Subject: Welding arm for small fabrication shops

We sell welding equipment from a catalogue to small metal shops. Many can't find welders for repeat work and have no room for a fenced cell. We want a six-axis collaborative welding arm with a teaching handle and a MIG torch, about 400 a year, priced in the middle of the market.

It must carry 5 kg at the tool face besides its welding gear, reach 919 mm from the shoulder's centre to the tool face, and turn every axis at 180°/s. The base and wrist joints need a full turn each way. It must return to a taught point within 0.1 mm. One fitter should be able to lift it, so 25 kg at most with handle and torch.

People work beside it. It must notice a touch, follow the hand that leads it, and stop from that hand. If power fails, the torch may drop 5 mm at most. We'll seek approval to ISO 10218-1.

Our tables have 200 mm square mounting plates with four M8 holes on a 138 mm circle and two 6 mm dowels. Apart from the cable's plug, the foot may not overhang them. The tool face follows ISO 9409-1-50-4-M6 and offers 24 V, 1 A. Our cabinet gives 48 V DC, 25 A continuously; typical use should be 225 W. The torch is a bought air-cooled one for 350 A with a 31 mm hose pack. None of that current may stray into the arm. Protection is IP54, among dust and spatter.

We have a general machine shop with sheet metal and welding, an assembly hall, and outside suppliers for castings, forgings, extrusions, plastics, rubber and electronics.

# The design

## What the arm has to hold

The worst case at rest is the arm stretched level with 5 kg at the tool face and the welding gear on. I estimate 2.9 kg for the upper arm, 3.5 for the elbow, 2.2 for the forearm, 2.4 for the wrist and 2.4 for handle, bracket and torch, without the hose pack. With the forearm's axis J4 at zero, the shoulder axis J2 holds

9.81 × (2.9×0.20 + 3.5×0.45 + 2.2×0.72 + 2.4×0.82 + 2.4×1.07 + 5×0.91) = 126 N m.

With J4 turned a quarter, the wrist's 136 mm offset lengthens the lever. The elbow axis J3 then holds an estimated 63 N m, and J2 about 130. Of the three wrist axes J4 has the most: 9.81 × (5×0.17 + 2.4×0.30 + 2.4×0.14) = 19 N m.

## Choices that shape the arm

| Question | Chosen | Rejected, and why |
|---|---|---|
| Gearing | Strain wave sets, 160:1 and 120:1 | Planetary gears: 3 arc minutes of backlash move the tool 919 × 0.00087 = 0.8 mm |
| Sensing a touch | A torque sensor behind each gear | Motor current: a fifth of J2's torque is lost in the gear, and 25 N m hides 27 N at the tool |
| J1's drive | Hung in the column, output down | In the base: the drive is 142 mm long from output face to drive board, so a 98 mm base would grow past 142, with its electronics facing the table |
| Upper arm | Closed, cored box | Open channel: see below |
| Hose pack | Outside the arm | Inside: it is 31 mm thick, and the joints' cable bores are 8 and 12 mm |

The upper arm and forearm are each 400 mm long with a 50 mm offset at the elbow, so each spans 403.1 mm between axes. With the wrist's 136 mm sideways and 103.5 mm to the flange, the reach with J4 at zero is √((2×403.1 + 103.5)² + 136²) = 919.8 mm. The upper arm lies beside the column, so the column lets it swing at least 150° either way from upright. Over a wide table the elbow meets the top sooner.

## One joint, three sizes

Each joint is a cartridge that can be run in and calibrated on the bench. From the output backward it has a torque sensor, crossed roller bearing, gear, frameless motor, brake, encoders and drive board.

| Axis | Load at rest | Gear limit | Motor × ratio × 0.8 | Rated / peak | Brake at the joint |
|---|---|---|---|---|---|
| J1, J2 | 130 N m (J2) | 140 | 1.25×160×0.8 = 160 | 140 / 200 | 200 |
| J3 | 63 | 64 | 0.75×160×0.8 = 96 | 64 / 105 | 96 |
| J4 to J6 | 19 at most | 51 | 0.25×120×0.8 = 24 | 24 / 54 | 36 |

At 180°/s the motors turn at 4800 and 3600 rpm.

In the largest joint, eight M6 clamp the gear's flexible cup. On greasy faces they hold 8 × 15 kN × 0.1 × 15 mm = 180 N m, less than the 200 N m peak. Two hardened dowels, which add 105 N m, make up the rest and keep the cup from creeping under the encoder.

A thin tube runs from the output back through the hollow motor shaft. It carries the output's angle to a second encoder ring and keeps the cables off the fast shaft. At 19 bits, one step is 919 × 2π / 2¹⁹ = 0.011 mm at the tool.

## An upper arm that must not twist

With the upper arm upright and the forearm level, J1's peak torque twists the upper arm. At its narrowest the box encloses about 2250 mm² with 4 mm walls, so the shear is 200 000 / (2×2250×4) = 11 MPa, before the three 26 mm core holes raise it locally. The same walls left open would see 3×200 000 / (120×4²) = 310 MPa, beyond what cast A356 bears. The leads run over the box's deck, under a plastic cover.

## Keeping the torch's current out

The torch clamp lies on a 2 mm phenolic plate that stands out all round. Ceramic pins locate it, and its screws pass through insulating bushes. The shortest way over an outer surface is 5.7 mm, at the bushes' flanges. Inside the joint, along the pins and bushes, it is only the plate's 2 mm.

The foot isn't insulated from the table. If the table carries the welding return, a loose return cable can send the current through the arm's earth lead. So the foot needs an insulating plate, bushes and pins too, which aren't in the model yet.

The hose slides through a bell-mouthed guide of 36 mm bore on the forearm.

## Materials and processes at 400 a year

| Pieces | Material | Process | What it asks of the shape |
|---|---|---|---|
| Base, five links, handle body | A356 | Sand cast, milled, painted | Nominal 4 mm walls, openings to carry the cores, 2 mm of stock on seats |
| Link covers, wrist cap, handle panel | PC-ABS | Injection moulded | Draft; 2.5 mm walls on the covers |
| Joint housings, coupling hubs, tool flange | 6061 | Turned, drilled, some milled | Round sections with pilots |
| Torque sensors | 7075 | Turned, milled | Four spokes clear of both faces |
| Rotor shafts, cup and encoder hubs | 42CrMo4 | Turned, seats ground | Plain diameters |
| Torch bracket, clamp halves | 6061 | Milled | Straight outlines |
| Link cover gaskets | EPDM foam | Cut from sheet | Collars on the covers stop the squeeze at a third |
| Circuit boards | FR4 | Etched, reflowed | Round in the joints |

This volume doesn't repay pressure dies for seven different castings. The covers are moulded because their curved, thin shapes would be slow to machine.

Gears, motors, brakes, bearings, encoder rings, seals, connectors, screen, torch and hose guide are bought.

## Leads that survive a full turn

Power, signals and earth run through the hollow joints as loose PTFE leads in bundles of 6, 4.6 and 3.9 mm. They are clipped on both sides of each joint with at least 200 mm between. A full turn then lays the outer leads of the 6 mm bundle at about 5° (2π×3 / 200). The earth is screwed to every link, so it doesn't depend on a bearing.

## Stopping

The brakes are spring applied and open only on a safe 24 V line from the cabinet. Two switches in series feed them, each held by its own processor. The handle has twelve keys and a screen. Its stop key opens two separate microswitches. That isn't enough for hand guiding: ISO 10218-1 wants an emergency stop and an enabling device on the handle itself. The stop key must give way to a latching emergency stop, with a three-position enabling switch beside it. The switch's two circuits add four wires, so the base socket and the plugs up to the handle need more contacts: those for signals are all taken. The room for both devices in the handle, and the thicker signal lead's way through the joints, have still to be worked out.

## Assembly and service

1. Build and run in the six joints.
2. Screw J1 into the column and the base to J1, then add J2, upper arm, elbow, forearm, wrist and flange.
3. Thread and clip the leads with each joint at its zero position; J1's and J4's go in on the bench.
4. Close the covers, then fit handle, bracket, torch and hose guide.

Forearm and wrist slide onto turned hubs and are held by eight radial M4 under a stretch band. A dowel with a pulling thread sets their angle, so both come off for service.

## Check against the brief

| Target | Verdict |
|---|---|
| 5 kg besides the welding gear | Missed at full stretch once the hose pack is on. At rest, with the load's centre at the tool face and without the hose pack, J2 holds an estimated 130 of 140 N m and J3 63 of 64. At a lever of 0.54 m, 0.2 kg of hose uses up J3's last 1 N m (1 / (9.81×0.54)), and the hose hanging on the torch weighs more; its pull and full-load moves to be tested |
| 919 mm reach | Met, 919.8 mm |
| 180°/s | Motors wound for it; to be tested under load |
| Full turn at base and wrist | Met by the joints, ±360°. With torch and hose on, and for the leads' life, to be tested |
| 0.1 mm repeatability | To be tested |
| 25 kg | Met by estimate as drawn, about 21 kg without the hose pack; the larger J3 is still to be added |
| Touch, hand guiding, ISO 10218-1 | Touch provided for; hand guiding missed, as the handle lacks an emergency stop and an enabling device. No safety rating proved yet |
| 5 mm drop | ½×9.81×0.02² = 2 mm from rest if the brakes bite in 20 ms; to be tested. Moving down at over 0.15 m/s, the torch passes 5 mm before they bite; whether the limit covers that is to be asked |
| Table plate | Size and bolts met: the foot is 153 mm across and the socket reaches 88 mm from the axis, the plate 100. The dowel holes lie on the bolts' circle; whether the tables' dowels do is to be asked |
| Tool face; 24 V, 1 A | Face met: four M6 and a 6 mm dowel hole on a 50 mm circle, spigot 63, recess 31.5; supply to be tested |
| 48 V, 25 A, 225 W, IP54 | Motors wound for 48 V. All joints at rated torque and 180°/s give 1.3 kW, past the cabinet's 48×25 = 1.2 kW, so the controller must cap their sum; typical power and sealing to be tested |
| Stray welding current | Missed at the foot until it is insulated. At the torch, surface path 5.7 mm outside, 2 mm inside the clamp's joint; to be tested with dust and spatter |
| Middle price | Not costed; to be worked out before release |

The weak spots are these:

- J3 has almost no margin at full load: a load centred more than about 20 mm beyond the tool face takes it past its rating (1 N m / 49 N), and so does the hose pack's weight. J3 must become the 140 N m joint of J1 and J2, in a longer, wider elbow and with a wider end to the upper arm, where its flange turns. Its extra weight and the hose's then have to be worked out for J2 and for J1's bearing, which have 10 and 26 N m to spare.
- J1's output bearing allows an estimated 156 N m of tilt against 130 at rest, so the controller limits acceleration to keep the load at rest and the acceleration's share together within 156. It can't do so when the brakes alone stop a moving arm: J2's brake can then tilt the bearing with up to 200 N m. That is past the 156, so J1 needs a stronger output bearing, unless its maker's figures and a test clear this one for such stops.
- The arm is about 2 kg over the 18.9 kg I budgeted. The six complete sensor joints cost that, and it stays open until the larger J3 is weighed in.

The model below still has the smaller J3, the handle without its two safety devices and the foot without insulation. All three hold up its release: the arm can't be sold for 5 kg with the first, nor led by hand with the second, and the third can let welding current in. J1's output bearing holds it up too, until it is replaced or cleared.

design.py (build123d, millimetres) builds the pieces and their assembly, and ends with product, the parts list, where each made piece names the folder of its shop programs. Part 1 of 4:

FILE: design.py
"""Six-axis collaborative welding arm, 5 kg and 919 mm, with teaching handle and MIG torch."""
import math
from functools import cache
from types import SimpleNamespace as Sizes

from build123d import *


# ---------------------------------------------------------------- axes
# In each link's frame X is sideways, -Y forward and Z along the link.
SHOULDER_H, UPPER_ARM, ELBOW_OFFSET, FOREARM, WRIST_OFFSET, FLANGE_REACH = 328, 400, 50, 400, 136, 103.5
POSE = (16, -26, 89, 0, 60, 0)
RANGES = ((-360, 360), (-160, 150), (-140, 170), (-360, 360), (-360, 360), (-360, 360))
SPEED, PAYLOAD, GEAR_EFFICIENCY = 180, 5, 0.8
SEAM_GAP, BASE_H = 1, 98
J1_SEAM = BASE_H + SEAM_GAP - SHOULDER_H
ARM_SEAM, J4_SEAM, J5_SEAM, J6_SEAM = -52, 180, -60, 77

# ---------------------------------------------------------------- skin
# A barrel is three (place, radius) points of its side, then the crown and the edge radius of its end.
# A trunk is rows of (z, x0, x1, y0, y1, fullness); fullness 2 is an ellipse.
WALL, COVER_WALL, STOCK, DRAFT, COVER_GAP = 4, 2.5, 2, 1.5, 0.3
COVER_FILLET, EDGE_BREAK = 1.5, 0.3  # inside the end covers, and on the castings' machined rims
GASKET_T, GASKET_GAP = 1, 0.8  # at base plate and wrist cap: squeezed by a fifth at 0.3 N m on the screws
# The links' covers lie on soft closed-cell EPDM foam, ASTM D1056 2A1. A collar round each screw hole bears on the casting and limits its squeeze to a third
FOAM_T, LIMITER_H, LIMITER_WALL = 1.5, 1, 0.8
FOOT_D, FOOT_H = 153, 27
BASE_FLARE = ((75.8, FOOT_H), (67, 42), (59.5, 68), (55.5, BASE_H))
BASE_PCD, BASE_BOSS_D, BASE_FLOOR, BASE_LIP = 138, 31, 6, 11
POCKET_EDGE, POCKET_R = ((86, 15.5), (48.5, 0), (86, -15.5)), 6.2  # the pockets' roots are as round as the cutter
PLATE_D, PLATE_T, PLATE_PCD, PLATE_SINK = 121, 1.5, 111, 4.5
SOCKET_ANGLE, SOCKET_R, SOCKET_Z, SOCKET_M, SOCKET_STUB, SOCKET_SPOT_D = 120, 69.5, 21.5, 20, 10, 28
SHOULDER_BARREL, SHOULDER_BLEND = ((-90, 60.5), (-20, 61.5), (54, 59.5), 3, 29), 18
SHOULDER_TRUNK = ((-240, -56.5, 56.5, -56.5, 56.5, 2), (-200, -53.5, 53.5, -53.5, 53.5, 2), (-160, -51.5, 51, -51, 51, 2), (-125, -50.5, 50, -50, 50, 2),
                  (-90, -50, 51.5, -52, 52, 2), (-55, -49.5, 54, -56, 56, 2.1), (-10, -49, 53, -58, 58, 2.2))
ARM_SPLIT, ARM_COVER_H, ARM_COVER_EDGE, ARM_WALL, ARM_DECK, ARM_FLOOR = -104, 42, 38, 4, 5, 6
ARM_ENDS, ARM_BARRELS, ARM_BLEND = ((0, 0), (-ELBOW_OFFSET, UPPER_ARM)), (61, 54.5), 14
ARM_BEAM = ((2, -151, -65, -61, 61, 2.5), (60, -150, -66, -61, 54, 2.5), (130, -150, -66, -59.5, 44, 2.5), (200, -150, -66, -58, 34, 2.5),
            (270, -149, -67, -63.5, 24.5, 2.5), (320, -149, -67, -77, 17.5, 2.5), (360, -149, -67, -93.5, 11.5, 2.5), (398, -150, -66, -103.5, 4.5, 2.5))
ARM_KNEE, ARM_KNEE_R = (-57, 272), 330
ARM_CORE_HOLES, ARM_CORE_HOLE_D = ((-5, 95), (-12, 200), (-27, 308)), 26
ARM_CLIPS = ((-8, 128), (-19, 270))
ELBOW_BARREL, ELBOW_BLEND = ((-90, 53.5), (-45, 54.5), (46, 49), 4, 22), 12
ELBOW_TRUNK = ((-28, -22, 22, -10, 42, 2), (0, -36, 36, -26, 68, 2), (35, -40, 40, -26, 85, 2), (80, -42.5, 42.5, -7, 93, 2),
               (130, -44, 44, 4.5, 94.5, 2), (165, -44, 44, 6, 94, 2), (190, -44, 44, 6, 94, 2))
FOREARM_BARREL, FOREARM_BLEND = ((-90, 43.5), (0, 44.5), (74, 43), 3, 25), 18
FOREARM_TRUNK = ((-230, -44, 44, -44, 44, 2), (-190, -43.5, 43.5, -43.5, 43.5, 2), (-120, -40, 40, -40.5, 40.5, 2), (-60, -39, 39, -40, 40, 2), (-2, -40, 40, -42, 42, 2))
WRIST_D, WRIST_BARREL, WRIST_BLEND = 88, ((-100, 43.8), (-30, 44.2), (76, 42.5), 3, 20), 26
WRIST_TRUNK = ((2, -41, 43, -42, 42, 2), (30, -41, 43, -41.5, 41.5, 2), (52, -42.5, 43, -43, 43, 2), (68, -44, 44, -44, 44, 2), (90, -44, 44, -44, 44, 2))
WRIST_TOP, LIGHT_RING_T, LIGHT_RING_D, LIGHT_RING_BORE, CAP_PCD = -62, 3.5, (84, 81.2), 58, 67
BAND_W, BAND_T, BAND_GRIP = 14, 1.5, 1.7
# A cover lies beyond the plane x = split, within a circle (y, z, radius); its screws are (y, z, the way their slot opens).
SHOULDER_COVER = Sizes(split=27, circle=(0, -10, 74), opening=98, screws=[(s * y, z, 90 - s * a) for y, z, a in ((39, 38, 46), (54, -9, 98), (41, -45, 112)) for s in (-1, 1)])
ELBOW_COVER = Sizes(split=23, circle=(1, 2, 57), opening=91, screws=[(46.5, 0, 0), (0, 46.5, 90), (-46.5, 0, 180), (0, -46.5, 270)])
FOREARM_COVER = Sizes(split=34, circle=(0, -7, 55), opening=74, screws=[(0, 39, 90), (-33, -21, 212), (33, -21, 328)])
ARM_COVER_SCREWS = ((-56.5, 0, 180), (-54.5, 105, 178), (-52.5, 200, 180), (-62.5, 294, 196), (-92, 371, 202), (-0.5, 400, 5), (12, 310, 8), (24, 223, 8), (36.5, 135, 9), (50.5, 45, 8), (0, -56.5, 270))
SLOT_W, SLOT_WALL, SEAT_T, BOSS_D, BOSS_L = 6.2, 1.7, 3, 9, 13
# The two middle screws locate the long cover. Its other holes are oblong along the arm, and its slots leave the heads as much room, for the scatter of its shrinkage
ARM_COVER_LOCATORS, ARM_HOLE_L, ARM_SLOT_W = (2, 7), 4.4, 6.5
# Each moulding is gated under the seat of one screw. Its gasket is notched there, so that the gate's vestige stands free and the seal runs behind the screw
GATED_SCREW, GATE_W, GATE_NOTCH_W = {"Shoulder": 3, "Arm": 10, "Elbow": 3, "Forearm": 0, "Wrist": 0}, 4, 5

# ---------------------------------------------------------------- flange, handle and torch, in the flange's frame
# Tool face to ISO 9409-1-50-4-M6: spigot 63 h8, recess 31.5 H7. The handle's nose repeats its holes and recess for the adapter disc.
ISO_PCD, ISO_SPIGOT_D, ISO_SPIGOT, ISO_RECESS_D, ISO_RECESS, ISO_DOWEL = 50, 63, 6, 31.5, 6, 6
DIAMOND_L, DIAMOND_HEAD, DIAMOND_LAND, DIAMOND_WAIST, DIAMOND_PLAY = 12, 5, 1, 4.4, 0.01  # the relieved dowel that clocks each tool face
FLANGE_MOUTH_D, FLANGE_MOUTH, FLANGE_NICHE_W, FLANGE_NICHE_R = 45, 11, 10, 24.5
FLANGE_ROOM_D, FLANGE_WALL, FLANGE_SOCKET_Z, FLANGE_HOLE_D, LEAD_HOLE_D = 42, 9, -15, 19, 9
HANDLE_L, NOSE_T, HANDLE_FOOT_D, HANDLE_FOOT_T, HANDLE_SCREWS = 187, 12, 66, 16, (198, 342)
COLLAR_D, COLLAR_T, COLLAR_MARK, HANDLE_SEAM = (86, 82), 3, 210, 0.3
HANDLE_WEB, WEB_SCREWS, WEB_SPOT_D = 7, (5, 16, 4, 20), 29
HANDLE_ROWS = ((-6, -38, 38, -38, 38, 2), (6, -37.8, 37.8, -37.8, 37.8, 2), (18, -37.5, 37.5, -37.5, 37.5, 2), (42, -37, 37, -36, 37.5, 2.1), (72, -43, 43, -35, 42, 2.6),
               (102, -46, 46, -35, 44, 2.8), (132, -43, 43, -36.5, 42, 2.5), (164, -40.5, 40.5, -39, 40, 2.1), (180, -39.8, 39.8, -39.4, 39.6, 2), (193, -39.5, 39.5, -39.5, 39.5, 2))
DECK_Y, DECK_Z, PANEL_T, PANEL_POST = 17, (37, 170), 2.5, 8.5
PANEL_EDGE = ((30.5, 37.3), (33.5, 54), (39, 72), (42.3, 102), (39, 132), (34.8, 169.7))
WINDOW_EDGE, WINDOW_R = ((27.5, 40), (33, 72), (33, 146), (29, 166)), 3.5
SCREEN_W, SCREEN_L, SCREEN_Z, SCREEN_T, PANEL_BEADS = 56, 48, 102, 3.5, (73, 130)
KEY_W, WIDE_KEY_W, KEY_L, KEY_PROUD, KEY_SKIRT, KEY_SQUEEZE, KEY_WEB = 13, 20, 9, 1.5, 0.8, 0.35, 0.6
KEYS = {"Amber key": ((-18, 48), (-7.75, 138), (7.75, 138)), "Blue key": ((0, 48), (18, 48), (-18, 62), (18, 62)), "Cream key": ((0, 62),), "Pink key": ((-23.25, 138), (23.25, 138))}
WIDE_KEYS = {"Start key": ((-14, 152),), "Stop key": ((14, 152),)}
KEY_PLAY, KEY_PLUNGER_D, TACT_H, TACT_TRAVEL = 0.2, 3, 7, 0.3
# Under the stop key lie two subminiature microswitches, end to end. Each opens after 0.4 of its travel
SWITCH_TRAVEL, SWITCH_PITCH, SWITCH_HOLE_D, STOP_ROOM = 0.7, 13.4, 1.5, (26.8, 11)
SUB_MICROSWITCH_L = 12.8  # case length
SUB_MICROSWITCH_H = 6.5  # case height
SUB_MICROSWITCH_T = 5.8  # case thickness
SUB_MICROSWITCH_BELOW = 1.5  # mounting holes above the case's foot
SUB_MICROSWITCH_PITCH = 6.5  # between the mounting holes
SUB_MICROSWITCH_HOLE = 2  # mounting hole
SUB_MICROSWITCH_PX = -1.5  # plunger from the middle, along x
SUB_MICROSWITCH_PD = 1.6  # plunger diameter
SUB_MICROSWITCH_TX = [-5.08, 0, 5.08]  # terminals along x
SUB_MICROSWITCH_FREE = 5.9  # actuator's top at rest, above the holes
PANEL_POSTS, HANDLE_PLUG_Z = ((-26, 72.5), (26, 72.5), (-22, 161.5), (22, 161.5)), 55
DISC_D, DISC_T = 72, 16
BRACKET_W, BRACKET_T, BRACKET_HEEL, BRACKET_LEG, BRACKET_SCREWS = 26, 17, -24, 12, ((0, 18), (0, -18), (-7, 0), (7, 0))
TORCH_Y, TORCH_Z, TORCH_TILT = 125, 308, 5
CLAMP_W, CLAMP_L, CLAMP_H, CLAMP_FLAT, CLAMP_SIDE, CLAMP_GAP, INSULATOR_T = 70, 32, 31, 28, 11, 2, 2
CLAMP_SCREW_X, CLAMP_SCREW_Z, SADDLE_H, SADDLE_END_HOLE = 29.5, 8, 34, (25, -16.5)
BUSH_D, BUSH_FLANGE_D, BUSH_FLANGE, INSULATOR_RIM, INSULATOR_TAIL, INSULATOR_R = 8, 15, 3, 4, 6, 2
BRACKET_DOWELS, SADDLE_DOWELS, CERAMIC_D, CERAMIC_L, TORCH_KEY = (-9, 29), ((-8, -11), (8, 11)), 5, 16, 2.5
TORCH_D, TORCH_BORE, TORCH_NOSE, TORCH_CONE, TORCH_GRIP = 50, 43, 52, 82, -134
GRIP_D, GRIP_BULGE, GRIP_BLEND, THUMB_R, THUMB_DEPTH, NECK_COLLAR = 58, (-40, -30), 20, 40, 2, (17, 3)
NECK_D, NECK_BEND_Z, NECK_BEND, NECK_R, NOZZLE_D, NOZZLE_FROM, NOZZLE_RING, NOZZLE_TO, HOSE_D = 15, 206, 45, 40, 25, 24, 11, 90, 31
# The hose pack slides and tilts in a bell-mouthed guide on the forearm's back. As J5 folds back, it draws on the slack that lies on the floor
GUIDE_BORE, GUIDE_MOUTH, GUIDE_W, GUIDE_H, GUIDE_L, GUIDE_SCREWS, GUIDE_SEAT, GUIDE_BOSS_D, GUIDE_Y, GUIDE_Z = 36, 43, 68, 48, 30, 50, 25, 15, 48, -165
# Either side of the guide the pack hangs free; each of its points goes with the nearest link
HOSE = ((("wrist", (-125, -365, 659)), ("forearm", (-57, -220, 673))),
        (("elbow", (-34, 116, 520)), ("upper arm", (-58, 230, 412)), ("upper arm", (-56, 236, 150)), ("shoulder", (58, 220, -85)), ("base", (104, 246, -222)), ("base", (166, 385, -294))))
HOSE_END, HOSE_END_WAY = (340, 790, 26), (0.4, 0.92, 0)
SHOW = (((-21, 26, -2, -3, 6.5, 33), 0.7, False), ((-21, 25.5, 13.5, -3.5, -8, 34), 0.3, False), ((-8.5, 18.5, 22, -4, -10.5, 26.5), 0.5, True),
        ((5, 16.5, 26, -5, -13.5, 17), 0.5, True), ((18.5, 27.5, 12, -9, -5, 10), 0.5, True), ((27, 5, 30.5, -6.5, 0.5, -2.5), 0.6, True),
        ((37.5, -14, 38.5, -1.5, 14, -11), 0.6, True), ((20, 45, -119, -40, 15, 0), 1.4, False), ((0, 0, 0, 0, 0, 0), 1.1, False))

# ---------------------------------------------------------------- joints
FIT, GLUE, PRESS, LEAD_IN, PILOT, BOARD_T, DOWEL_D, DOWEL_L, DOWEL_GRIP = 0.04, 0.04, 0.012, 0.5, 2, 1.6, 3, 8, 0.03
GEAR_FIT = 0.01  # H6/h5 at each pilot that centres the strain wave set
O_RING, O_GROOVE_W, O_GROOVE = 0.8, 1.2, 0.6  # the cord is squeezed by a quarter and fills 70% of its groove
SENSOR_RELIEF, CUP_DOWEL_DEPTH = 0.5, 5.2
LIP_SQUEEZE, WASHER_SQUEEZE, SHIELD_FLOOR, RUNNING_GAP = 0.3, 0.2, 1.5, 2
FRONT_WALL, SEAL_W, LEDGE, BOARD_GAP, FOIL_T, LINER_T, LINER_PLAY, SENSOR_PLAY = 8, 4, 13, 7, 0.3, 0.5, 0.3, 0.1
# An encoder ring has a master track of 32 pole pairs and a nonius track of 31. The two rings face opposite sides of one board, each 0.4 over its reader.
RING_D, RING_T, RING_HUB_L, READER_R, READER_H, READER_GAP = 30, 1.5, 3, 11.24, 0.9, 0.4
HUB_D, HUB_T, HUB_GRIP, HUB_SCREWS, HUB_DOWEL, PIN_D, PIN_L = 72, 14, 0.02, range(0, 360, 45), 22.5, 4, 10
HUB_PLAY, HUB_SINK, PULL_PIN_D, PULL_THREAD = 0.02, 4, 5, (3, 5)
GAUGE_BOARD_D, GAUGE_BOARD_BORE, GAUGE_PCD, TOOL_BOARD_D, TOOL_BOARD_PCD, TOOL_BOARD_LIFT = 38, 13, 28, 40, 26, 1.5
PITCH = {2: 0.4, 2.5: 0.45, 3: 0.5, 4: 0.7, 5: 0.8, 6: 1, 8: 1, 20: 1.5}
CLEARANCE = {2: 2.4, 2.5: 2.9, 3: 3.4, 4: 4.5, 5: 5.5, 6: 6.6, 8: 9}
HEAD_D = {2: 3.8, 2.5: 4.5, 3: 5.5, 4: 7, 5: 8.5, 6: 10}
KEY_AF = {2: 1.5, 2.5: 2, 3: 2.5, 4: 3, 5: 4, 6: 5}
SINK_D = {2: 4.3, 3: 6, 4: 8, 5: 10, 6: 11}


def joint_size(**sizes):
    """A joint's sizes, with the stations of its stack. z = 0 is the mounting face, and the output lies toward +z."""
    j = Sizes(**sizes)
    j.rated, j.rpm = min(j.gear_nm, round(j.motor_nm * j.ratio * GEAR_EFFICIENCY)), SPEED * j.ratio // 6
    j.spline_z, j.washer_gap = j.flange_t - PILOT, j.washer[3] - WASHER_SQUEEZE
    j.cup_z = j.spline_z + j.spline_w + j.cup_l
    j.sensor_z = j.cup_z + j.roller_w + 1
    j.gauge_z = j.sensor_z + SENSOR_RELIEF + j.sensor_t
    j.face_z, j.hub_seat_z = j.gauge_z + SENSOR_RELIEF, j.sensor_z + j.sensor_t - j.hub_screws[0] - 0.2
    j.stack_z = -FRONT_WALL - 1 - j.winding_h
    j.rear_z = j.stack_z - j.stack_l - j.winding_h - 4
    j.shield_z = j.rear_z - j.shield_t
    j.brake_z = j.shield_z - j.brake_l
    j.tail_z, j.steady_z = j.brake_z + 1.6, j.brake_z - 2.9
    j.ring_z = j.steady_z - 0.3 - RING_T
    j.encoder_z = j.ring_z - READER_GAP - READER_H
    j.output_ring_z = j.encoder_z - BOARD_T - READER_H - READER_GAP
    j.drive_z = j.encoder_z - BOARD_T - BOARD_GAP
    j.pilot_d, j.shield_pcd, j.tube_d = j.body_d + 1, (j.body_d + j.stator_d) / 2, j.tube_bearing[0]
    j.rim_pcd, j.grease_d = (j.sensor_d + j.rim_bore) / 2, round(j.pitch_d) + 2
    return j


# Screws are (thread, length, count, circle); bearings are (bore, outside, width); a wave washer is (outside, bore, sheet, free height, newtons).
# gear_nm is the gear's limit for average torque and motor_nm the motor's torque all day: the weaker of the two rates the joint. The controller limits the peak.
# Through its gear, each brake holds one and a half times the joint's load at rest and stays within the joint's peak.
LARGE = dict(flange_t=8, body_d=82, stator_d=70, stator_bore=51, stator_rim=2, winding_h=5, rotor_bore=40, front_bearing=(30, 42, 7), rear_bearing=(20, 32, 7), seal_d=37,
             tube_bearing=(15, 21, 4), tube_end=14, tube_bore=12, shield_t=4, post=2.5, brake_d=56, brake_l=17, brake_hub=9, brake_screws=(3, 16, 3, 48), cam_screws=(3, 12, 4, 23),
             washer=(31.6, 26.4, 0.4, 1.6, 50), lead_r=31, lead_d=4, brake_lead_r=25, link_m=4, kind="large")
SMALL = dict(flange_t=7, body_d=60, stator_d=50, stator_bore=35, stator_rim=1.6, winding_h=4, rotor_bore=26, front_bearing=(20, 32, 7), rear_bearing=(15, 24, 5), seal_d=26,
             tube_bearing=(10, 15, 4), tube_end=9.6, tube_bore=8, shield_t=3, post=2, brake_d=39, brake_l=12, brake_hub=6, brake_screws=(2, 12, 3, 33), cam_screws=(2, 8, 4, 15.5),
             washer=(23.6, 19.5, 0.3, 1.2, 30), lead_r=21.5, lead_d=3, brake_lead_r=18.2, link_m=3, kind="small")
J25 = joint_size(**LARGE, size=25, ratio=160, gear_nm=140, peak=200, motor_nm=1.25, brake_nm=1.25, duty="large", stack_l=18, flange_d=103, mount_screws=(4, 16, 8, 96), spline_d=85, spline_w=10, pitch_d=63.5, cup_l=22,
                 boss_d=40, boss_bore=20, cup_screws=(6, 14, 8, 30), gear_screws=(4, 50, 12, 75), gear_d=88, roller_d=85, roller_w=14, roller_pitch=60, roller_kn=15, hub_screws=(5, 12, 8, 44),
                 sensor_d=88, sensor_t=10, rim_bore=70, hub_d=58, spoke=10, cup_dowel_pcd=34, o_ring=67.5)
J20 = joint_size(**LARGE, size=20, ratio=160, gear_nm=64, peak=105, motor_nm=0.75, brake_nm=0.6, duty="medium", stack_l=10, flange_d=98, mount_screws=(4, 16, 8, 91), spline_d=70, spline_w=7.5, pitch_d=50.8, cup_l=21.5,
                 boss_d=32, boss_bore=16, cup_screws=(5, 12, 8, 24), gear_screws=(3, 45, 12, 62), gear_d=73, roller_d=70, roller_w=13, roller_pitch=49, roller_kn=9, hub_screws=(4, 12, 8, 36),
                 sensor_d=80, sensor_t=9, rim_bore=62, hub_d=50, spoke=8, cup_dowel_pcd=27, o_ring=55)
J17 = joint_size(**SMALL, size=17, ratio=120, gear_nm=51, peak=54, motor_nm=0.25, brake_nm=0.3, duty="small", stack_l=8, flange_d=77, mount_screws=(3, 12, 6, 70), spline_d=60, spline_w=6.5, pitch_d=43.2, cup_l=21.5,
                 boss_d=27.2, boss_bore=12, cup_screws=(5, 12, 6, 19), gear_screws=(3, 40, 12, 54), gear_d=64, roller_d=62, roller_w=12, roller_pitch=40, roller_kn=7.5, hub_screws=(3, 10, 8, 29),
                 sensor_d=60, sensor_t=7, rim_bore=46, hub_d=37, spoke=6, cup_dowel_pcd=21.5, o_ring=47)
BEARINGS = {(30, 42, 7): 6806, (20, 32, 7): 6804, (15, 24, 5): 6802, (15, 21, 4): 6702, (10, 15, 4): 6700}
SEAM_SEALS = {109: 103.5, 107: 101, 120: 112, 84: 79}

# Each joint's frame on the link that houses it, and the same frame on the link that it drives.
MOUNT = [Plane(*p).location for p in (
    ((0, 0, J1_SEAM), (0, 1, 0), (0, 0, -1)), ((ARM_SEAM, 0, 0), (0, -1, 0), (-1, 0, 0)), ((ARM_SEAM, 0, 0), (0, 1, -1), (-1, 0, 0)),
    ((0, ELBOW_OFFSET, J4_SEAM - J17.face_z), (0, 1, 0), (0, 0, 1)), ((J5_SEAM + J17.face_z, 0, 0), (0, -1, 0), (-1, 0, 0)), ((0, 0, J6_SEAM - J17.face_z), (0, 1, 0), (0, 0, 1)))]
OUTPUT = [Plane(*p).location for p in (
    ((0, 0, BASE_H + SEAM_GAP), (0, 1, 0), (0, 0, -1)), ((ARM_SEAM, 0, 0), (0, -1, 0), (-1, 0, 0)), ((ARM_SEAM, -ELBOW_OFFSET, UPPER_ARM), (0, -1, 0), (-1, 0, 0)),
    ((0, 0, J4_SEAM - J17.face_z - FOREARM), (0, 1, 0), (0, 0, 1)), ((WRIST_OFFSET + J5_SEAM + J17.face_z, 0, 0), (0, -1, 0), (-1, 0, 0)),
    ((0, 0, J6_SEAM - J17.face_z - FLANGE_REACH), (0, 1, 0), (0, 0, 1)))]
JOINTS, SEAM_SEAL_D = (J25, J25, J20, J17, J17, J17), (109, 120, 107, 84, 84, 84)
FLIP = Rot(180, 0, 0)
SOCKET = Rot(0, 0, SOCKET_ANGLE) * Pos(SOCKET_R, 0, SOCKET_Z) * Rot(0, 90, 0)
TOOL_BOARD = Pos(0, 0, -FLANGE_WALL - TOOL_BOARD_LIFT) * FLIP
DECK = Pos(0, DECK_Y, 0) * Rot(90, 0, 0)  # x across the panel, y along it, z into the handle
TORCH = Pos(0, TORCH_Y, TORCH_Z) * Rot(TORCH_TILT, 0, 0)
GUIDE = Pos(0, GUIDE_Y, GUIDE_Z) * Rot(-90, 0, 0)  # y along the hose toward the elbow, z out of the forearm
NOZZLE = Pos(0, 0, NECK_BEND_Z) * Rot(NECK_BEND, 0, 0)
SLOPE = math.tan(math.radians(DRAFT))
DOWN, UP = (Align.CENTER, Align.CENTER, Align.MAX), (Align.CENTER, Align.CENTER, Align.MIN)

# ---------------------------------------------------------------- wiring
# A harness is a bundle of loose PTFE leads, each (diameter, angle round the bundle, how far it runs on past a rear clip): 2.4 is 2.5 mm2, and 1.5 is 0.75 mm2.
# The signal lead is nine wires of 0.7 (eight in J6) and the gauge lead four of 0.45; each is drawn as one
HEAVY = Sizes(d=6, bend=10, clip="Cable clip large", leads={"signal": (2.6, 90, 7), "gauge": (1.2, 142, 12), "plus": (2.4, 191, 9), "minus": (2.4, 275, 2), "earth": (2.4, 359, 0)})
LIGHT = Sizes(d=4.6, bend=9, clip="Cable clip", leads={"signal": (2.6, 90, 3), "gauge": (1.2, 176, 7), "plus": (1.5, 226, 3), "minus": (1.5, 285, 0), "earth": (1.5, 344, 0)})
LAST = Sizes(d=3.9, bend=8.2, clip="Cable clip small", leads={"signal": (2.4, 0, 0), "gauge": (1.2, 116, 9), "earth": (1.5, 180, 4)})
HARNESSES, DRIVE_BOARDS = (HEAVY, HEAVY, HEAVY, LIGHT, LIGHT, LAST), ("large", "large", "medium", "small", "small", "last")
LEAD_COLOURS = {"plus": "red plastic", "minus": "black plastic", "earth": "#9ac020 plastic", "signal": "grey plastic", "gauge": "blue plastic"}
LEAD_BEND, ARM_BEND, EARTH_ASIDE = 3.05, 20, -7  # no lead bends tighter than LEAD_BEND of its diameters
# Where the leads pass a drive board's edge: how far outside it, and how far they then run forward.
PASSES = {"J2": (4.5, 6), "J3": (2.3, 6), "J5": (3.5, 24), "J6": (4, 6)}
CLIP_W, CLIP_BAND, CLIP_FOOT, CLIP_REACH, CLIP_SQUEEZE, BRIDGE_T, LEAD_CLIP_W, LEAD_CLIP_BAND = 8, 1.3, 1.6, 8, 0.1, 2, 3, 0.2
# Bare crimp lugs DIN 46234: thread, lead, mm2, and the length from the screw to the barrel's end. Each passes the cable tube that its lead runs through.
TERMINALS, TERMINAL_T, TERMINAL_BARREL = {"Earth terminal": (4, 2.4, 2.5, 12), "Earth terminal light": (4, 1.5, 1, 12), "Earth terminal small": (3, 1.5, 1, 11)}, 0.8, 5
LOCK_WASHERS = {3: (3.1, 6.2, 0.8), 4: (4.1, 7.6, 0.9)}
# Each connector is a socket with its plug in: the size along its row of contacts, across it and over the board. An angled one lies on the board, with its leads toward +y.
PLUGS = {name: Sizes(part=part, ways=ways, pitch=pitch, size=size, angled=angled, grams=grams) for name, part, ways, pitch, size, angled, grams in (
    ("Harness connector", "Amass XT60PW, 500 V 30 A, 60 A peak", 2, 7.2, (15.6, 31, 8.4), True, 7),
    ("Harness connector small", "Molex Micro-Fit 3.0 43650-0200, 250 V 8.5 A", 2, 3, (9.7, 17.6, 7), True, 1.2),
    ("Motor connector", "Amass MR30, 500 V 15 A, 30 A peak", 3, 3.5, (12, 5.2, 17), False, 2.4),
    ("Signal connector", "Molex PicoBlade 53047-0910, 125 V 1 A", 9, 1.25, (13, 3.2, 5.6), False, 0.4),
    ("Tool connector", "Molex PicoBlade 53047-0810, 125 V 1 A", 8, 1.25, (11.75, 3.2, 5.6), False, 0.4),
    ("Tool connector angled", "Molex PicoBlade 53048-0810, 125 V 1 A", 8, 1.25, (11.75, 7, 3.5), True, 0.4),
    ("Port connector", "JST SH SM08B-SRSS-TB, 50 V 1 A", 8, 1, (10, 6.25, 2.95), True, 0.3),
    ("Gauge connector", "Molex PicoBlade 53047-0410, 125 V 1 A", 4, 1.25, (6.75, 3.2, 5.6), False, 0.2),
    ("Gauge connector angled", "JST SH SM04B-SRSS-TB, 50 V 1 A", 4, 1, (6, 6.25, 2.95), True, 0.2),
    ("Two-way connector", "Molex PicoBlade 53047-0210, 125 V 1 A", 2, 1.25, (4.25, 3.2, 5.6), False, 0.1),
    ("Board link", f"two-row stacking header {BOARD_GAP} high, 50 V 1 A", 10, 1.27, (6.75, 3.4, BOARD_GAP), False, 0.3))}
# The large holes that a connector needs in its board: diameter and places.
PLUG_HOLES = {"Harness connector": (2.7, (-3.6, -13.65), (3.6, -13.65)), "Harness connector small": (3, (0, -3.5)), "Motor connector": (1.9, (-3.5, 0), (0, 0), (3.5, 0))}
# A connector's place on its board is (kind, x, y, angle). A drive board's +y points to the trunk of its link.
LARGE_PLUGS = {"through power": ("Harness connector", -8, -20, -90), "through signal": ("Signal connector", 3, -33, 0), "gauge": ("Gauge connector", 17, -31, 0),
               "beside power": ("Harness connector", -16, 16, 0), "beside signal": ("Signal connector", 8, 25.5, 0)}
SMALL_PLUGS = {"gauge": ("Gauge connector", 11, -22.5, 0), "beside power": ("Harness connector small", 0, 19, 0), "beside signal": ("Signal connector", -13, 14, 0)}
LAMP_PLUG, LIGHT_PLUG = (("Two-way connector", -11.5, side * 20.5, 0) for side in (-1, 1))
DRIVE_PLUGS = {"large": LARGE_PLUGS, "medium": LARGE_PLUGS | {"beside power": ("Harness connector small", 7, 28.5, 0), "beside signal": ("Signal connector", -16, 23.5, 0)},
               "small": SMALL_PLUGS | {"through power": ("Harness connector small", -6, -13, -90), "through signal": ("Signal connector", -1, -23, 0)},
               "last": SMALL_PLUGS | {"through signal": ("Tool connector angled", -4, -15, -90), "lamp": LAMP_PLUG}}
GAUGE_PLUG, GAUGE_CLIP, GAUGE_LOOP = ("Gauge connector angled", 5, 12, 90), (-2, 12, 90), ((-10, 3), (-10, 12))
# The tool socket's lead has a plug of another series and pitch than the 48 V inlet beside it, so that neither fits the other's place.
TOOL_PLUGS = {"inlet": ("Tool connector angled", 12, -3, 0), "socket": ("Port connector", -14.5, 0, 90), "handle": ("Tool connector", 0, 0, 90, True)}
HANDLE_PLUG = ("Tool connector angled", 0, -HANDLE_PLUG_Z, 180, True)
# The seats of the clips on the driven side of J1, J4, J5 and J6, in the joint's frame; x points to the joint's axis.
BASE_CLIP, BASE_EARTH = (Rot(0, 0, a) * Pos(r, 0, J25.face_z + BASE_FLOOR) * Rot(0, 0, 180) for a, r in ((45, 38.5), (270, J25.rim_pcd / 2)))
HUB_CLIP, HUB_EARTH = (Rot(0, 0, a) * Pos(28, 0, J17.face_z + HUB_T) * Rot(0, 0, 180) for a in (10, 190))
FLANGE_CLIP, FLANGE_EARTH = (Rot(0, 0, a) * Pos(FLANGE_NICHE_R, 0, J17.face_z + FLANGE_MOUTH) * Rot(0, 180, 0) for a in (180, 270))
# The earth screws of the other links stand on their covers' faces: (y, z, the way of the boss's rib).
SHOULDER_EARTH, ARM_EARTH, ELBOW_EARTH = (0, -60, 270), (8, 200, 0), (25.5, 44, 60)
# The corners by which each lead crosses a link, in the link's frame. The earth comes to the link's screw and goes on from it.
WAYS = {"base": {"plus": [(-7, 40, 24)], "minus": [(-3, 42, 15)], "signal": [(-19, 36, 22)], "comes": [(-28, 15, 25)], "goes": [(6, 23, 17)]},
        "shoulder": {"plus": [(-31, -9, -125), (1, 13, -70)], "minus": [(-31, -13, -125), (6, 14, -69)], "signal": [(-6, -13, -74)], "comes": [(10, 7, -125)]},
        "upper arm": {"plus": [(-111, -12, 196)], "minus": [(-122, -16, 224)], "signal": [(-107, -14, 195)], "comes": [(-120, -23, 150)]},
        "elbow": {"plus": [(11, 47, 40), (30, 50, 53)], "minus": [(14, 45, 46), (31, 45, 54)], "signal": [(7, 35, 51)], "goes": [(-3, 48, 46)]},
        "forearm": {"plus": [(7, 19, -131), (19, 1, -72)], "minus": [(11, 7, -146), (22, 3, -70)], "signal": [(14, 26, -157), (18, 13, -70)], "goes": [(17, 2, -72)]},
        "wrist": {"plus": [(60, -23, -13)], "minus": [(37, -3, -21)], "signal": [(61, -20, -10)]},
        "flange": {"comes": [(11, -10, -19)]}}


# ================================================================ features
def chamfered(profile):
    """The corners (radius, z) of a turned section given as (diameter, z) or (diameter, z, chamfer)."""
    corners, points = [Vector(p[0] / 2, p[1]) for p in profile], []
    for k, (p, here) in enumerate(zip(profile, corners)):
        beside = (corners[k - 1], corners[(k + 1) % len(corners)])
        points += [here + (other - here).normalized() * p[2] for other in beside] if len(p) > 2 else [here]
    return [(p.X, p.Y) for p in points]


def half_section(profile):
    with BuildSketch(Plane.XZ) as half:
        Polygon(*chamfered(profile), align=None)
    return half.sketch


def ring_section(bore, d, z0, z1, edge=0):
    edge = (edge,) if edge else ()
    return half_section([(bore, z0), (d, z0, *edge), (d, z1, *edge), (bore, z1)])


def rod(d, z0, z1, at=Location(), d1=None):
    """A cylinder, or a cone that ends at diameter d1."""
    plane = Plane(at * Pos(0, 0, z0))
    return Solid.make_cone(d / 2, d1 / 2, z1 - z0, plane) if d1 else Solid.make_cylinder(d / 2, z1 - z0, plane)


def circle(count, pcd, z, start=0, at=Location(), rear=False):
    """Places on a bolt circle; each looks out of the face that is drilled."""
    return [at * Rot(0, 0, start + 360 * k / count) * Pos(pcd / 2, 0, z) * (FLIP if rear else Location()) for k in range(count)]


def radial(d, z, angles, at=Location()):
    return [at * Rot(0, 0, a) * Pos(d / 2, 0, z) * Rot(0, 90, 0) for a in angles]


def drilled(places, d, depth, **more):
    return Sizes(**{**dict(places=places, d=d, depth=depth, through=False, tap=0, thread=0, sink_d=0, sink=0, cone_d=0, ream=False), **more})


def clearance(places, m, depth, sink=0, countersunk=False):
    return drilled(places, CLEARANCE[m], depth, through=True, sink=sink, sink_d=SINK_D[m] if sink else 0, cone_d=2.3 * m * countersunk)


def tapped(places, m, thread, through=False):
    return drilled(places, {4: 3.3, 5: 4.2}.get(m, m - PITCH[m]), thread + (0 if through else 3 * PITCH[m]), tap=m, thread=thread, through=through)


def reamed(places, d, depth, through=False):
    return drilled(places, d, depth, ream=True, through=through)


def drill(patterns):
    """Cuts hole patterns into the piece that is being built."""
    for h in patterns:
        steps = [(h.d, h.depth + h.through * 0.6), (h.tap, h.thread + h.through * 0.6), (h.sink_d, h.sink)]
        tools = [rod(d, -depth, 0.6) for d, depth in steps if d]
        tools += [rod(h.d, (h.d - h.cone_d) / 2, 0.6, d1=h.cone_d + 1.2)] if h.cone_d else []
        with Locations(*h.places):
            add(tools[0].fuse(*tools[1:]) if tools[1:] else tools[0], mode=Mode.SUBTRACT)


def bore(seats):
    """Cuts machined seats, each (frame, diameter, from, to); the tool comes from the side of "to"."""
    for at, d, z0, z1 in seats:
        add(rod(d, min(z0, z1), max(z0, z1), at), mode=Mode.SUBTRACT)


# ================================================================ skin
def outline(z, x0, x1, y0, y1, n):
    """A closed section across Z; it starts on its -X side."""
    turns = [math.pi + k * math.pi / 12 for k in range(24)]
    spots = [(math.cos(t), math.sin(t), (abs(math.cos(t)) ** n + abs(math.sin(t)) ** n) ** (-1 / n)) for t in turns]
    points = [((x0 + x1 + (x1 - x0) * c * r) / 2, (y0 + y1 + (y1 - y0) * s * r) / 2, z) for c, s, r in spots]
    return Wire([Edge.make_spline([Vector(p) for p in points], periodic=True, parameters=list(range(25)))])


def trunk(rows, wall=0):
    return Solid.make_loft([outline(z, x0 + wall, x1 - wall, y0 + wall, y1 - wall, n) for z, x0, x1, y0, y1, n in rows])


def barrel(sizes, wall=0):
    """A joint's barrel about X, with its crowned end toward +X."""
    (x0, r0), (xm, rm), (x1, r1), crown, edge = sizes
    with BuildPart() as body:
        with BuildSketch(Plane.XZ) as half:
            with BuildLine():
                side = ThreePointArc((x0, r0 - wall), (xm, rm - wall), (x1 - wall, r1 - wall))
                end = TangentArc((x1 + crown - wall, 0), side @ 1, tangent=(0, 1))
                Polyline(end @ 0, (x0, 0), side @ 0)
            make_face()
            fillet(half.vertices().sort_by_distance(side @ 1)[0], edge - wall)
        revolve(axis=Axis.X)
    return body.solid()


def blended(a, b, radius):
    """Two bodies as one, with a fillet where they meet."""
    both = a.fuse(b).solid()
    return both.fillet(radius, new_edges(a, b, combined=both))


@cache
def shoulder_skin(wall=0):
    return blended(barrel(SHOULDER_BARREL, wall), trunk(SHOULDER_TRUNK, wall), SHOULDER_BLEND + wall)


@cache
def arm_skin():
    body = trunk(ARM_BEAM)
    for (y, z), r, way in zip(ARM_ENDS, ARM_BARRELS, (-1, 1)):
        body = blended(body, Solid.make_cone(r - 0.4, r + 2.4, 140, Plane((ARM_SEAM + 20, y, z), (0, 0, way), (-1, 0, 0))), ARM_BLEND)
    return body


@cache
def elbow_skin(wall=0):
    rows = [(z + wall * (z <= 0), *row) for z, *row in ELBOW_TRUNK]
    return blended(barrel(ELBOW_BARREL, wall).rotate(Axis.X, 150), trunk(rows, wall), ELBOW_BLEND + wall)


@cache
def forearm_skin(wall=0):
    return blended(barrel(FOREARM_BARREL, wall), trunk(FOREARM_TRUNK, wall), FOREARM_BLEND + wall)


@cache
def wrist_skin(wall=0):
    return blended(barrel(WRIST_BARREL, wall).rotate(Axis.X, 180), trunk(WRIST_TRUNK, wall), WRIST_BLEND + wall).rotate(Axis.Y, 90)


def arm_hood(wall=0):
    """The long cover's body: drafted sides on the arm's outline, rounded over to a narrow flat."""
    (low, high), (r0, r1), knee = map(Vector, ARM_ENDS), (r + 1 for r in ARM_BARRELS), Vector(ARM_KNEE)
    touch = lambda centre, r, far, side, r_far=0: (far - centre).normalized().rotate(Axis.Z, side * math.degrees(math.acos((r - r_far) / (far - centre).length)))
    rear, front0, front1 = touch(low, r0, high, -1, r1), low + touch(low, r0, knee, 1) * r0, high + touch(high, r1, knee, -1) * r1
    with BuildPart() as hood:
        with BuildSketch(Plane.YZ.offset(ARM_SPLIT + wall)):
            with BuildLine():
                FilletPolyline(front0, knee, front1, radius=ARM_KNEE_R)
                ThreePointArc(front1, high + Vector(0, r1), high + rear * r1)
                Line(high + rear * r1, low + rear * r0)
                ThreePointArc(low + rear * r0, low - Vector(0, r0), front0)
            make_face()
            if wall:
                offset(amount=-wall)
        extrude(amount=ARM_COVER_H, dir=(-1, 0, 0), taper=DRAFT)
        fillet(hood.faces().sort_by(Axis.X)[0].edges(), ARM_COVER_EDGE - wall)
    return hood.solid()


# ================================================================ covers
def screw_seats(x, screws, way=1):
    """Frames on a cover's parting face: z out of the casting, x the way the screw's slot opens."""
    return [Plane((x, y, z), (0, math.cos(math.radians(a)), math.sin(math.radians(a))), (way, 0, 0)).location for y, z, a in screws]


def cover_frame(cover):
    return Plane((cover.split, *cover.circle[:2]), (0, 0, 1), (1, 0, 0)).location


def slot(width, z):
    with BuildPart() as tool:
        with BuildSketch(Plane.XY.offset(z)):
            SlotCenterPoint((7, 0), (0, 0), width)
        extrude(amount=45, taper=-1)
    return tool.solid()


def oblong_hole(wall=0, top=SEAT_T):
    with BuildPart() as tool:
        with BuildSketch(Plane.XY.offset(-LIMITER_H)):
            SlotOverall(ARM_HOLE_L + 2 * wall, CLEARANCE[3] + 2 * wall)
        extrude(amount=top + LIMITER_H)
    return tool.solid()


def round_hole(wall=0, top=SEAT_T):
    return rod(CLEARANCE[3] + 2 * wall, -LIMITER_H, top)


def with_slots(outside, inside, seats, width=SLOT_W, holes=()):
    """A cover's outer body with its screw slots, its room less the bosses round them, and its screw holes."""
    return (outside.cut(*[s * slot(width, SEAT_T) for s in seats]).solid(), inside.cut(*[s * slot(width + 2 * SLOT_WALL, -3) for s in seats]).solid(),
            holes or [s * round_hole() for s in seats])


def end_cover_forms(skin, cover):
    limit = lambda wall, past: rod(2 * (cover.circle[2] - COVER_GAP - wall), -past, 50, cover_frame(cover), 2 * (cover.circle[2] - COVER_GAP - wall - 1))
    with BuildPart() as room:
        add(skin(COVER_WALL))
        add(limit(COVER_WALL, 2), mode=Mode.INTERSECT)
        fillet(room.faces().filter_by(GeomType.CONE).edges().filter_by(GeomType.BSPLINE), COVER_FILLET)
    seats = screw_seats(cover.split, cover.screws)
    return *with_slots(skin() & limit(0, 0), room.solid(), seats), [s * round_hole(LIMITER_WALL, 0) for s in seats]


def arm_cover_forms():
    along_arm = screw_seats(ARM_SPLIT, [(y, z, 90) for y, z, _ in ARM_COVER_SCREWS], -1)
    holes = lambda *sizes: [s * (round_hole if k in ARM_COVER_LOCATORS else oblong_hole)(*sizes) for k, s in enumerate(along_arm)]
    return *with_slots(arm_hood(), arm_hood(COVER_WALL), screw_seats(ARM_SPLIT, ARM_COVER_SCREWS, -1), ARM_SLOT_W, holes()), holes(LIMITER_WALL, 0)


def wrist_cap_forms():
    top = WRIST_TOP - LIGHT_RING_T
    outside, inside = (barrel(WRIST_BARREL, w).rotate(Axis.Y, 90) & rod(100, top - 30, top + w) for w in (0, COVER_WALL))
    return with_slots(outside, inside, circle(4, CAP_PCD, top, rear=True))


def cover_shell(outside, inside, holes, limiters=()):
    with BuildPart() as cover:
        add([outside, *limiters])
        add(inside, mode=Mode.SUBTRACT)
        add(holes, mode=Mode.SUBTRACT)
    return cover.part


@cache
def make_shoulder_cover():
    return cover_shell(*end_cover_forms(shoulder_skin, SHOULDER_COVER))


@cache
def make_arm_cover():
    return cover_shell(*arm_cover_forms())


@cache
def make_elbow_cover():
    return cover_shell(*end_cover_forms(elbow_skin, ELBOW_COVER))


@cache
def make_forearm_cover():
    return cover_shell(*end_cover_forms(forearm_skin, FOREARM_COVER))


def make_wrist_cap():
    return cover_shell(*wrist_cap_forms())


def gate_seat(name):
    """The screw seat under which a cover is gated."""
    seats = {"Arm": screw_seats(ARM_SPLIT, ARM_COVER_SCREWS, -1), "Wrist": circle(4, CAP_PCD, WRIST_TOP - LIGHT_RING_T, rear=True),
             **{link: screw_seats(c.split, c.screws) for link, c in (("Shoulder", SHOULDER_COVER), ("Elbow", ELBOW_COVER), ("Forearm", FOREARM_COVER))}}
    return seats[name][GATED_SCREW[name]]


def gate_notch():
    with BuildPart() as tool:
        with BuildSketch():
            SlotCenterPoint((7, 0), (0, 0), GATE_NOTCH_W)
        extrude(amount=2 * GASKET_T, both=True)
    return tool.solid()


def rim_gasket(cover, gate, way=1):
    """Follows a cover's rim and bosses, and sits on its collars."""
    with BuildPart() as gasket:
        extrude(cover.faces().filter_by(Plane.YZ).group_by(Axis.X, reverse=way < 0)[1], amount=FOAM_T, dir=(way, 0, 0))
        add(gate * gate_notch(), mode=Mode.SUBTRACT)
    return gasket.part


def pierced_disc(d, hole, pcd, start, thickness):
    with BuildPart() as disc:
        with BuildSketch():
            Circle(d / 2)
            if hole:
                Circle(hole / 2, mode=Mode.SUBTRACT)
            with PolarLocations(pcd / 2, 4, start):
                Circle(CLEARANCE[3] / 2, mode=Mode.SUBTRACT)
        extrude(amount=thickness)
    return disc.part


def make_shoulder_gasket():
    return rim_gasket(make_shoulder_cover(), gate_seat("Shoulder"))


def make_arm_gasket():
    return rim_gasket(make_arm_cover(), gate_seat("Arm"), -1)


def make_elbow_gasket():
    return rim_gasket(make_elbow_cover(), gate_seat("Elbow"))


def make_forearm_gasket():
    return rim_gasket(make_forearm_cover(), gate_seat("Forearm"))


def make_wrist_gasket():
    """Its rim is notched at all four screws, so that it clears the gates of ring and cap whichever way it lies."""
    with BuildPart() as gasket:
        add(pierced_disc(LIGHT_RING_D[1], LIGHT_RING_BORE, CAP_PCD, 45, GASKET_T))
        with BuildSketch(), PolarLocations(LIGHT_RING_D[1] / 2, 4, 45):
            RectangleRounded(GATE_NOTCH_W + 1, GATE_NOTCH_W, 1)
        extrude(amount=GASKET_T, mode=Mode.SUBTRACT)
    return gasket.part


def make_base_gasket():
    return pierced_disc(PLATE_D, 2 * PLATE_PCD - PLATE_D, PLATE_PCD, 22.5, GASKET_T)


def make_light_ring():
    with BuildPart() as ring:
        revolve(half_section([(LIGHT_RING_BORE + 0.3, 0), (LIGHT_RING_D[0], 0), (LIGHT_RING_D[1], LIGHT_RING_T), (LIGHT_RING_BORE, LIGHT_RING_T)]), Axis.Z)
        with PolarLocations(CAP_PCD / 2, 4):
            Cone(CLEARANCE[3] / 2, CLEARANCE[3] / 2 + 0.1, LIGHT_RING_T, align=UP, mode=Mode.SUBTRACT)
    return ring.part


def make_seam_band():
    """Stretched over the radial screws at J4 and J5."""
    with BuildPart() as band:
        revolve(ring_section(WRIST_D - 2 * BAND_T - BAND_GRIP, WRIST_D, 0, BAND_W - 0.2), Axis.Z)
    return band.part


# ================================================================ castings
def mount_holes(j, at):
    m, length, count, pcd = j.mount_screws
    return [tapped(circle(count, pcd, 0, 180 / count, at), m, length - j.flange_t + 1.5), reamed(circle(1, pcd, 0, 0, at), DOWEL_D + 0.05, 4)]


def link_holes(j, at, floor, sink=0):
    """The driven link's holes for the torque sensor's rim."""
    return [clearance(circle(8, j.rim_pcd, j.face_z + floor, 22.5, at), j.link_m, floor, sink), reamed(circle(1, j.rim_pcd, j.face_z, 0, at, rear=True), DOWEL_D + 0.05, 3.5)]


def hub_spots(d, angles, at=Location()):
    return radial(d, J17.face_z + SEAM_GAP + BAND_W / 2, angles, at)


def band_holes(at):
    """A link's holes for the screws and the dowel of its coupling hub."""
    d, wall = WRIST_D - 2 * BAND_T, (WRIST_D - HUB_D) / 2 - BAND_T
    return [clearance(hub_spots(d, HUB_SCREWS, at), 4, wall, countersunk=True), reamed(hub_spots(d, [HUB_DOWEL], at), PULL_PIN_D - DOWEL_GRIP, wall, True)]


def cover_holes(seats):
    return tapped(seats, 3, 8)

def earth_seats():
    """On the shoulder, the upper arm and the elbow."""
    return [screw_seats(x, [stud], way)[0] for x, stud, way in ((SHOULDER_COVER.split, SHOULDER_EARTH, 1), (ARM_SPLIT, ARM_EARTH, -1), (ELBOW_COVER.split, ELBOW_EARTH, 1))]


def earth_hole(k):
    return tapped([earth_seats()[k]], 4, 7)


def dot(places):
    return drilled(places, 3, 1)


def zero_mark(x, y, z):
    return dot([Pos(x, y, z) * Rot(90, 0, 0)])


def flush_mount_seats(j, at):
    return [(at, j.pilot_d, -LEDGE - 1, STOCK)]


def sunk_mount_seats(at):
    return [(at, J17.flange_d + 1, 0, J17.face_z), (at, J17.pilot_d, -LEDGE + 2, 0)]


def hub_seats(at):
    return [(at, HUB_D, J17.face_z + HUB_T, J17.face_z)]


def band_recess(at):
    start = J17.face_z + SEAM_GAP
    return rod(110, start - 40, start + BAND_W, at).cut(rod(WRIST_D - 2 * BAND_T, start, start + BAND_W, at))


def cover_seat(cover, stock=0):
    return rod(2 * (cover.circle[2] - stock), stock, 50, cover_frame(cover))


def cored(room, plugs, necks, bosses):
    """A casting's core: the room, narrowed to necks at its ledges and flanges, less the screw bosses."""
    for plug in plugs:
        room = room.cut(plug)
    room = max(Compound(room.solids()).fuse(*necks).solids(), key=lambda s: s.volume)
    return max(room.cut(*[rod(BOSS_D, -BOSS_L, STOCK, s) for s in bosses], *[s * Solid.make_box(8, BOSS_D - 1, BOSS_L, Plane((0, 0.5 - BOSS_D / 2, -BOSS_L))) for s in bosses]).solids(), key=lambda s: s.volume)


def cover_flange(cover):
    """Plug, neck and bosses of a cover's opening."""
    return (rod(2 * (cover.circle[2] + WALL), -WALL, 60, cover_frame(cover)), rod(cover.opening, cover.split - WALL - 1, cover.split + 20, Rot(0, 90, 0)),
            screw_seats(cover.split, cover.screws))


def flush_ledge(j, at):
    return rod(130, -LEDGE, 0, at).fuse(rod(190, -WALL, 60, at)), rod(j.pilot_d - 2 * STOCK, -LEDGE - 1, 22, at)


def sunk_ledge(at):
    return rod(WRIST_D - WALL, 3 - LEDGE, STOCK, at), rod(J17.pilot_d - 2 * STOCK, 2 - LEDGE, STOCK + 1, at)


def hub_mouth(at):
    return rod(100, 0, J17.face_z + HUB_T + WALL, at), rod(HUB_D - 2 * STOCK - 1, J17.face_z - 22, J17.face_z + HUB_T + WALL + 1, at)


def base_form():
    with BuildPart() as form:
        with BuildSketch(Plane.XZ):
            with BuildLine():
                Spline(*BASE_FLARE)
                Polyline(BASE_FLARE[-1], (0, BASE_H), (0, 0), (FOOT_D / 2, 0), BASE_FLARE[0])
            make_face()
        revolve(axis=Axis.Z)
    return form.solid()


def base_core():
    seat = BASE_H + SEAM_GAP - J25.face_z
    under, mouth = seat - BASE_FLOOR - STOCK, J25.flange_d / 2 - 1
    with BuildPart() as core:
        with BuildSketch(Plane.XZ) as half:
            Polygon((0, -22), (51, -22), (51, BASE_LIP), (70, BASE_LIP), (70, 25), (65, under + 4), (51, under + 4), (47, under), (J25.rim_bore / 2, under), (J25.rim_bore / 2, seat + 3),
                    (62.5, seat + 3), (57, 56), (54, 72), (mouth, 84), (mouth, BASE_H + 22), (0, BASE_H + 22), align=None)
            fillet(half.vertices().filter_by_position(Axis.X, 55, 75), 3)
        revolve(axis=Axis.Z)
        with PolarLocations(BASE_PCD / 2, 4):  # bolt bosses
            Cylinder(BASE_BOSS_D / 2, BASE_H, align=UP, mode=Mode.SUBTRACT)
        with Locations(SOCKET):  # pad behind the socket
            Box(28, 34, 16, mode=Mode.SUBTRACT)
    return core.solid()


def base_seats():
    j, at = J25, OUTPUT[0]
    return [(at, j.flange_d + 2, j.flange_t + j.mount_screws[0] + RUNNING_GAP, 0), (at, j.sensor_d, j.face_z, j.face_z - 4), (at, j.sensor_d + 2, j.face_z + BASE_FLOOR, j.face_z + BASE_FLOOR + 3),
            (Location(), PLATE_D + 1, PLATE_SINK, 0), (SOCKET, SOCKET_SPOT_D, 0, 8)]


def base_holes():
    return [*link_holes(J25, OUTPUT[0], BASE_FLOOR), tapped(circle(4, PLATE_PCD, PLATE_SINK, 22.5, rear=True), 3, BASE_LIP - PLATE_SINK, True),
            clearance(circle(4, BASE_PCD, FOOT_H + 0.5), 8, FOOT_H + 0.5), reamed(circle(2, BASE_PCD, 0, 45, rear=True), 6, 7),
            tapped([SOCKET], SOCKET_M, SOCKET_STUB + 2 * PITCH[SOCKET_M]),  # behind the wall the thread runs on along the floor, past the socket's stub
            tapped([OUTPUT[0] * BASE_EARTH], 4, BASE_FLOOR, True), tapped([OUTPUT[0] * BASE_CLIP], 3, BASE_FLOOR, True)]


def make_base():
    with BuildPart() as base:
        add(base_form())
        chamfer(base.faces().filter_by(Plane.XY).edges(), EDGE_BREAK)
        add(base_core(), mode=Mode.SUBTRACT)
        with BuildSketch(Plane.XY.offset(FOOT_H + 0.5)) as pockets:  # for four M8 bolts
            with PolarLocations(0, 4):
                Polygon(*POCKET_EDGE, align=None)
            fillet(pockets.vertices().sort_by_distance((0, 0, 0))[:4], POCKET_R)
        extrude(amount=BASE_H, mode=Mode.SUBTRACT)
        bore(base_seats())
        drill(base_holes())
    return base.part


def make_base_plate():
    return pierced_disc(PLATE_D, 0, PLATE_PCD, 22.5, PLATE_T)


def shoulder_core():
    *flange, bosses = cover_flange(SHOULDER_COVER)
    return cored(shoulder_skin(WALL), *zip(flush_ledge(J25, MOUNT[0]), flush_ledge(J25, MOUNT[1]), flange), [*bosses, earth_seats()[0]])


def shoulder_seats():
    return flush_mount_seats(J25, MOUNT[0]) + flush_mount_seats(J25, MOUNT[1])


def shoulder_holes():
    return [*mount_holes(J25, MOUNT[0]), *mount_holes(J25, MOUNT[1]), cover_holes(cover_flange(SHOULDER_COVER)[2]), earth_hole(0), zero_mark(ARM_SEAM + 4, -61.3, 0)]


def make_shoulder():
    with BuildPart() as shoulder:
        add(shoulder_skin())
        add([rod(200, 0, 60, MOUNT[0]), rod(240, 0, 60, MOUNT[1]), cover_seat(SHOULDER_COVER)], mode=Mode.SUBTRACT)
        add(shoulder_core(), mode=Mode.SUBTRACT)
        bore(shoulder_seats())
        drill(shoulder_holes())
    return shoulder.part


@cache
def arm_core():
    """The room in the closed beam, less its bosses; three prints carry it through the deck."""
    with BuildPart() as core:
        add(trunk(ARM_BEAM, ARM_WALL))
        split(bisect_by=Plane.YZ.offset(ARM_SPLIT + ARM_WALL))
        add([rod(2 * r + 3, 0, 60, at, 2 * r - 1) for at, r in zip(OUTPUT[1:3], ARM_BARRELS)], mode=Mode.SUBTRACT)
        add([rod(BOSS_D + 1, -BOSS_L, 0, s, BOSS_D + 2) for s in [*screw_seats(ARM_SPLIT, ARM_COVER_SCREWS, -1), *arm_clip_seats(), earth_seats()[1]]], mode=Mode.SUBTRACT)
        add(arm_core_prints())
    return max(core.solids(), key=lambda s: s.volume)


def arm_core_prints():
    return [rod(ARM_CORE_HOLE_D, -ARM_WALL - 1, 24, s, ARM_CORE_HOLE_D - 2) for s in screw_seats(ARM_SPLIT, [(y, z, 0) for y, z in ARM_CORE_HOLES], -1)]


def arm_form(stock=0):
    """A closed, cored beam, stiff against J1's torque. Each barrel is closed by a deck, with a raised seat for the joint's sensor."""
    deck, seats = ARM_SEAM - ARM_SPLIT, screw_seats(ARM_SPLIT, ARM_COVER_SCREWS, -1)
    with BuildPart() as arm:
        add(arm_skin())
        split(bisect_by=Plane.YZ.offset(ARM_SPLIT - stock))
        split(bisect_by=Plane.YZ.offset(ARM_SEAM - SEAM_GAP + stock), keep=Keep.BOTTOM)
        add(arm_core(), mode=Mode.SUBTRACT)
        for j, at, r in zip(JOINTS[1:3], OUTPUT[1:3], ARM_BARRELS):
            add(rod(j.sensor_d + 8 + 2 * stock, deck - 1, j.face_z + ARM_FLOOR + stock, at, stock and j.sensor_d + 7 + 2 * stock))
            hollow = rod(2 * (r - WALL), -4, deck - ARM_DECK, at, 2 * (r - WALL) - 2.6).cut(*[rod(BOSS_D + 0.5, -BOSS_L, 0, s, BOSS_D + 1.5) for s in seats])
            add([hollow, rod(j.sensor_d - 3, deck - ARM_DECK - 1, j.face_z - STOCK, at, j.sensor_d - 4)], mode=Mode.SUBTRACT)
            add(rod(j.rim_bore - 2, j.face_z - STOCK - 1, j.face_z + 12, at), mode=Mode.SUBTRACT)
    return arm.solid()


def arm_clip_seats():
    return screw_seats(ARM_SPLIT, [(y, z, 185) for y, z in ARM_CLIPS], -1)


def upper_arm_seats():
    deck = ARM_SEAM - ARM_SPLIT - ARM_DECK - 1
    return [s for j, at in zip(JOINTS[1:3], OUTPUT[1:3]) for s in ((at, j.sensor_d + 1, j.face_z - 4, deck), (at, j.sensor_d, j.face_z, j.face_z - 4))]


def upper_arm_relief():
    """Machined room for J3's flange and screw heads, which turn in the barrel."""
    return OUTPUT[2], J20.flange_d + 2 * RUNNING_GAP, J20.flange_t + J20.mount_screws[0] + RUNNING_GAP, 0


def upper_arm_holes():
    marks = [zero_mark(ARM_SEAM - 5, y - r, z) for (y, z), r in zip(ARM_ENDS, ARM_BARRELS)]
    return [*link_holes(J25, OUTPUT[1], ARM_FLOOR), *link_holes(J20, OUTPUT[2], ARM_FLOOR), cover_holes(screw_seats(ARM_SPLIT, ARM_COVER_SCREWS, -1) + arm_clip_seats()), earth_hole(1), *marks]


def make_upper_arm():
    with BuildPart() as arm:
        add(arm_form())
        bore([*upper_arm_seats(), upper_arm_relief()])
        drill(upper_arm_holes())
    return arm.part


def elbow_core():
    *flange, bosses = cover_flange(ELBOW_COVER)
    return cored(elbow_skin(WALL), *zip(flush_ledge(J20, MOUNT[2]), sunk_ledge(MOUNT[3]), flange), [*bosses, earth_seats()[2]])


def elbow_seats():
    boards = (Rot(0, 90, 0), J20.body_d + 2 * RUNNING_GAP, ELBOW_COVER.split - BOSS_L - 1, ELBOW_COVER.split)  # the cover's bosses are milled clear of J3's boards
    return [*flush_mount_seats(J20, MOUNT[2]), *sunk_mount_seats(MOUNT[3]), boards]
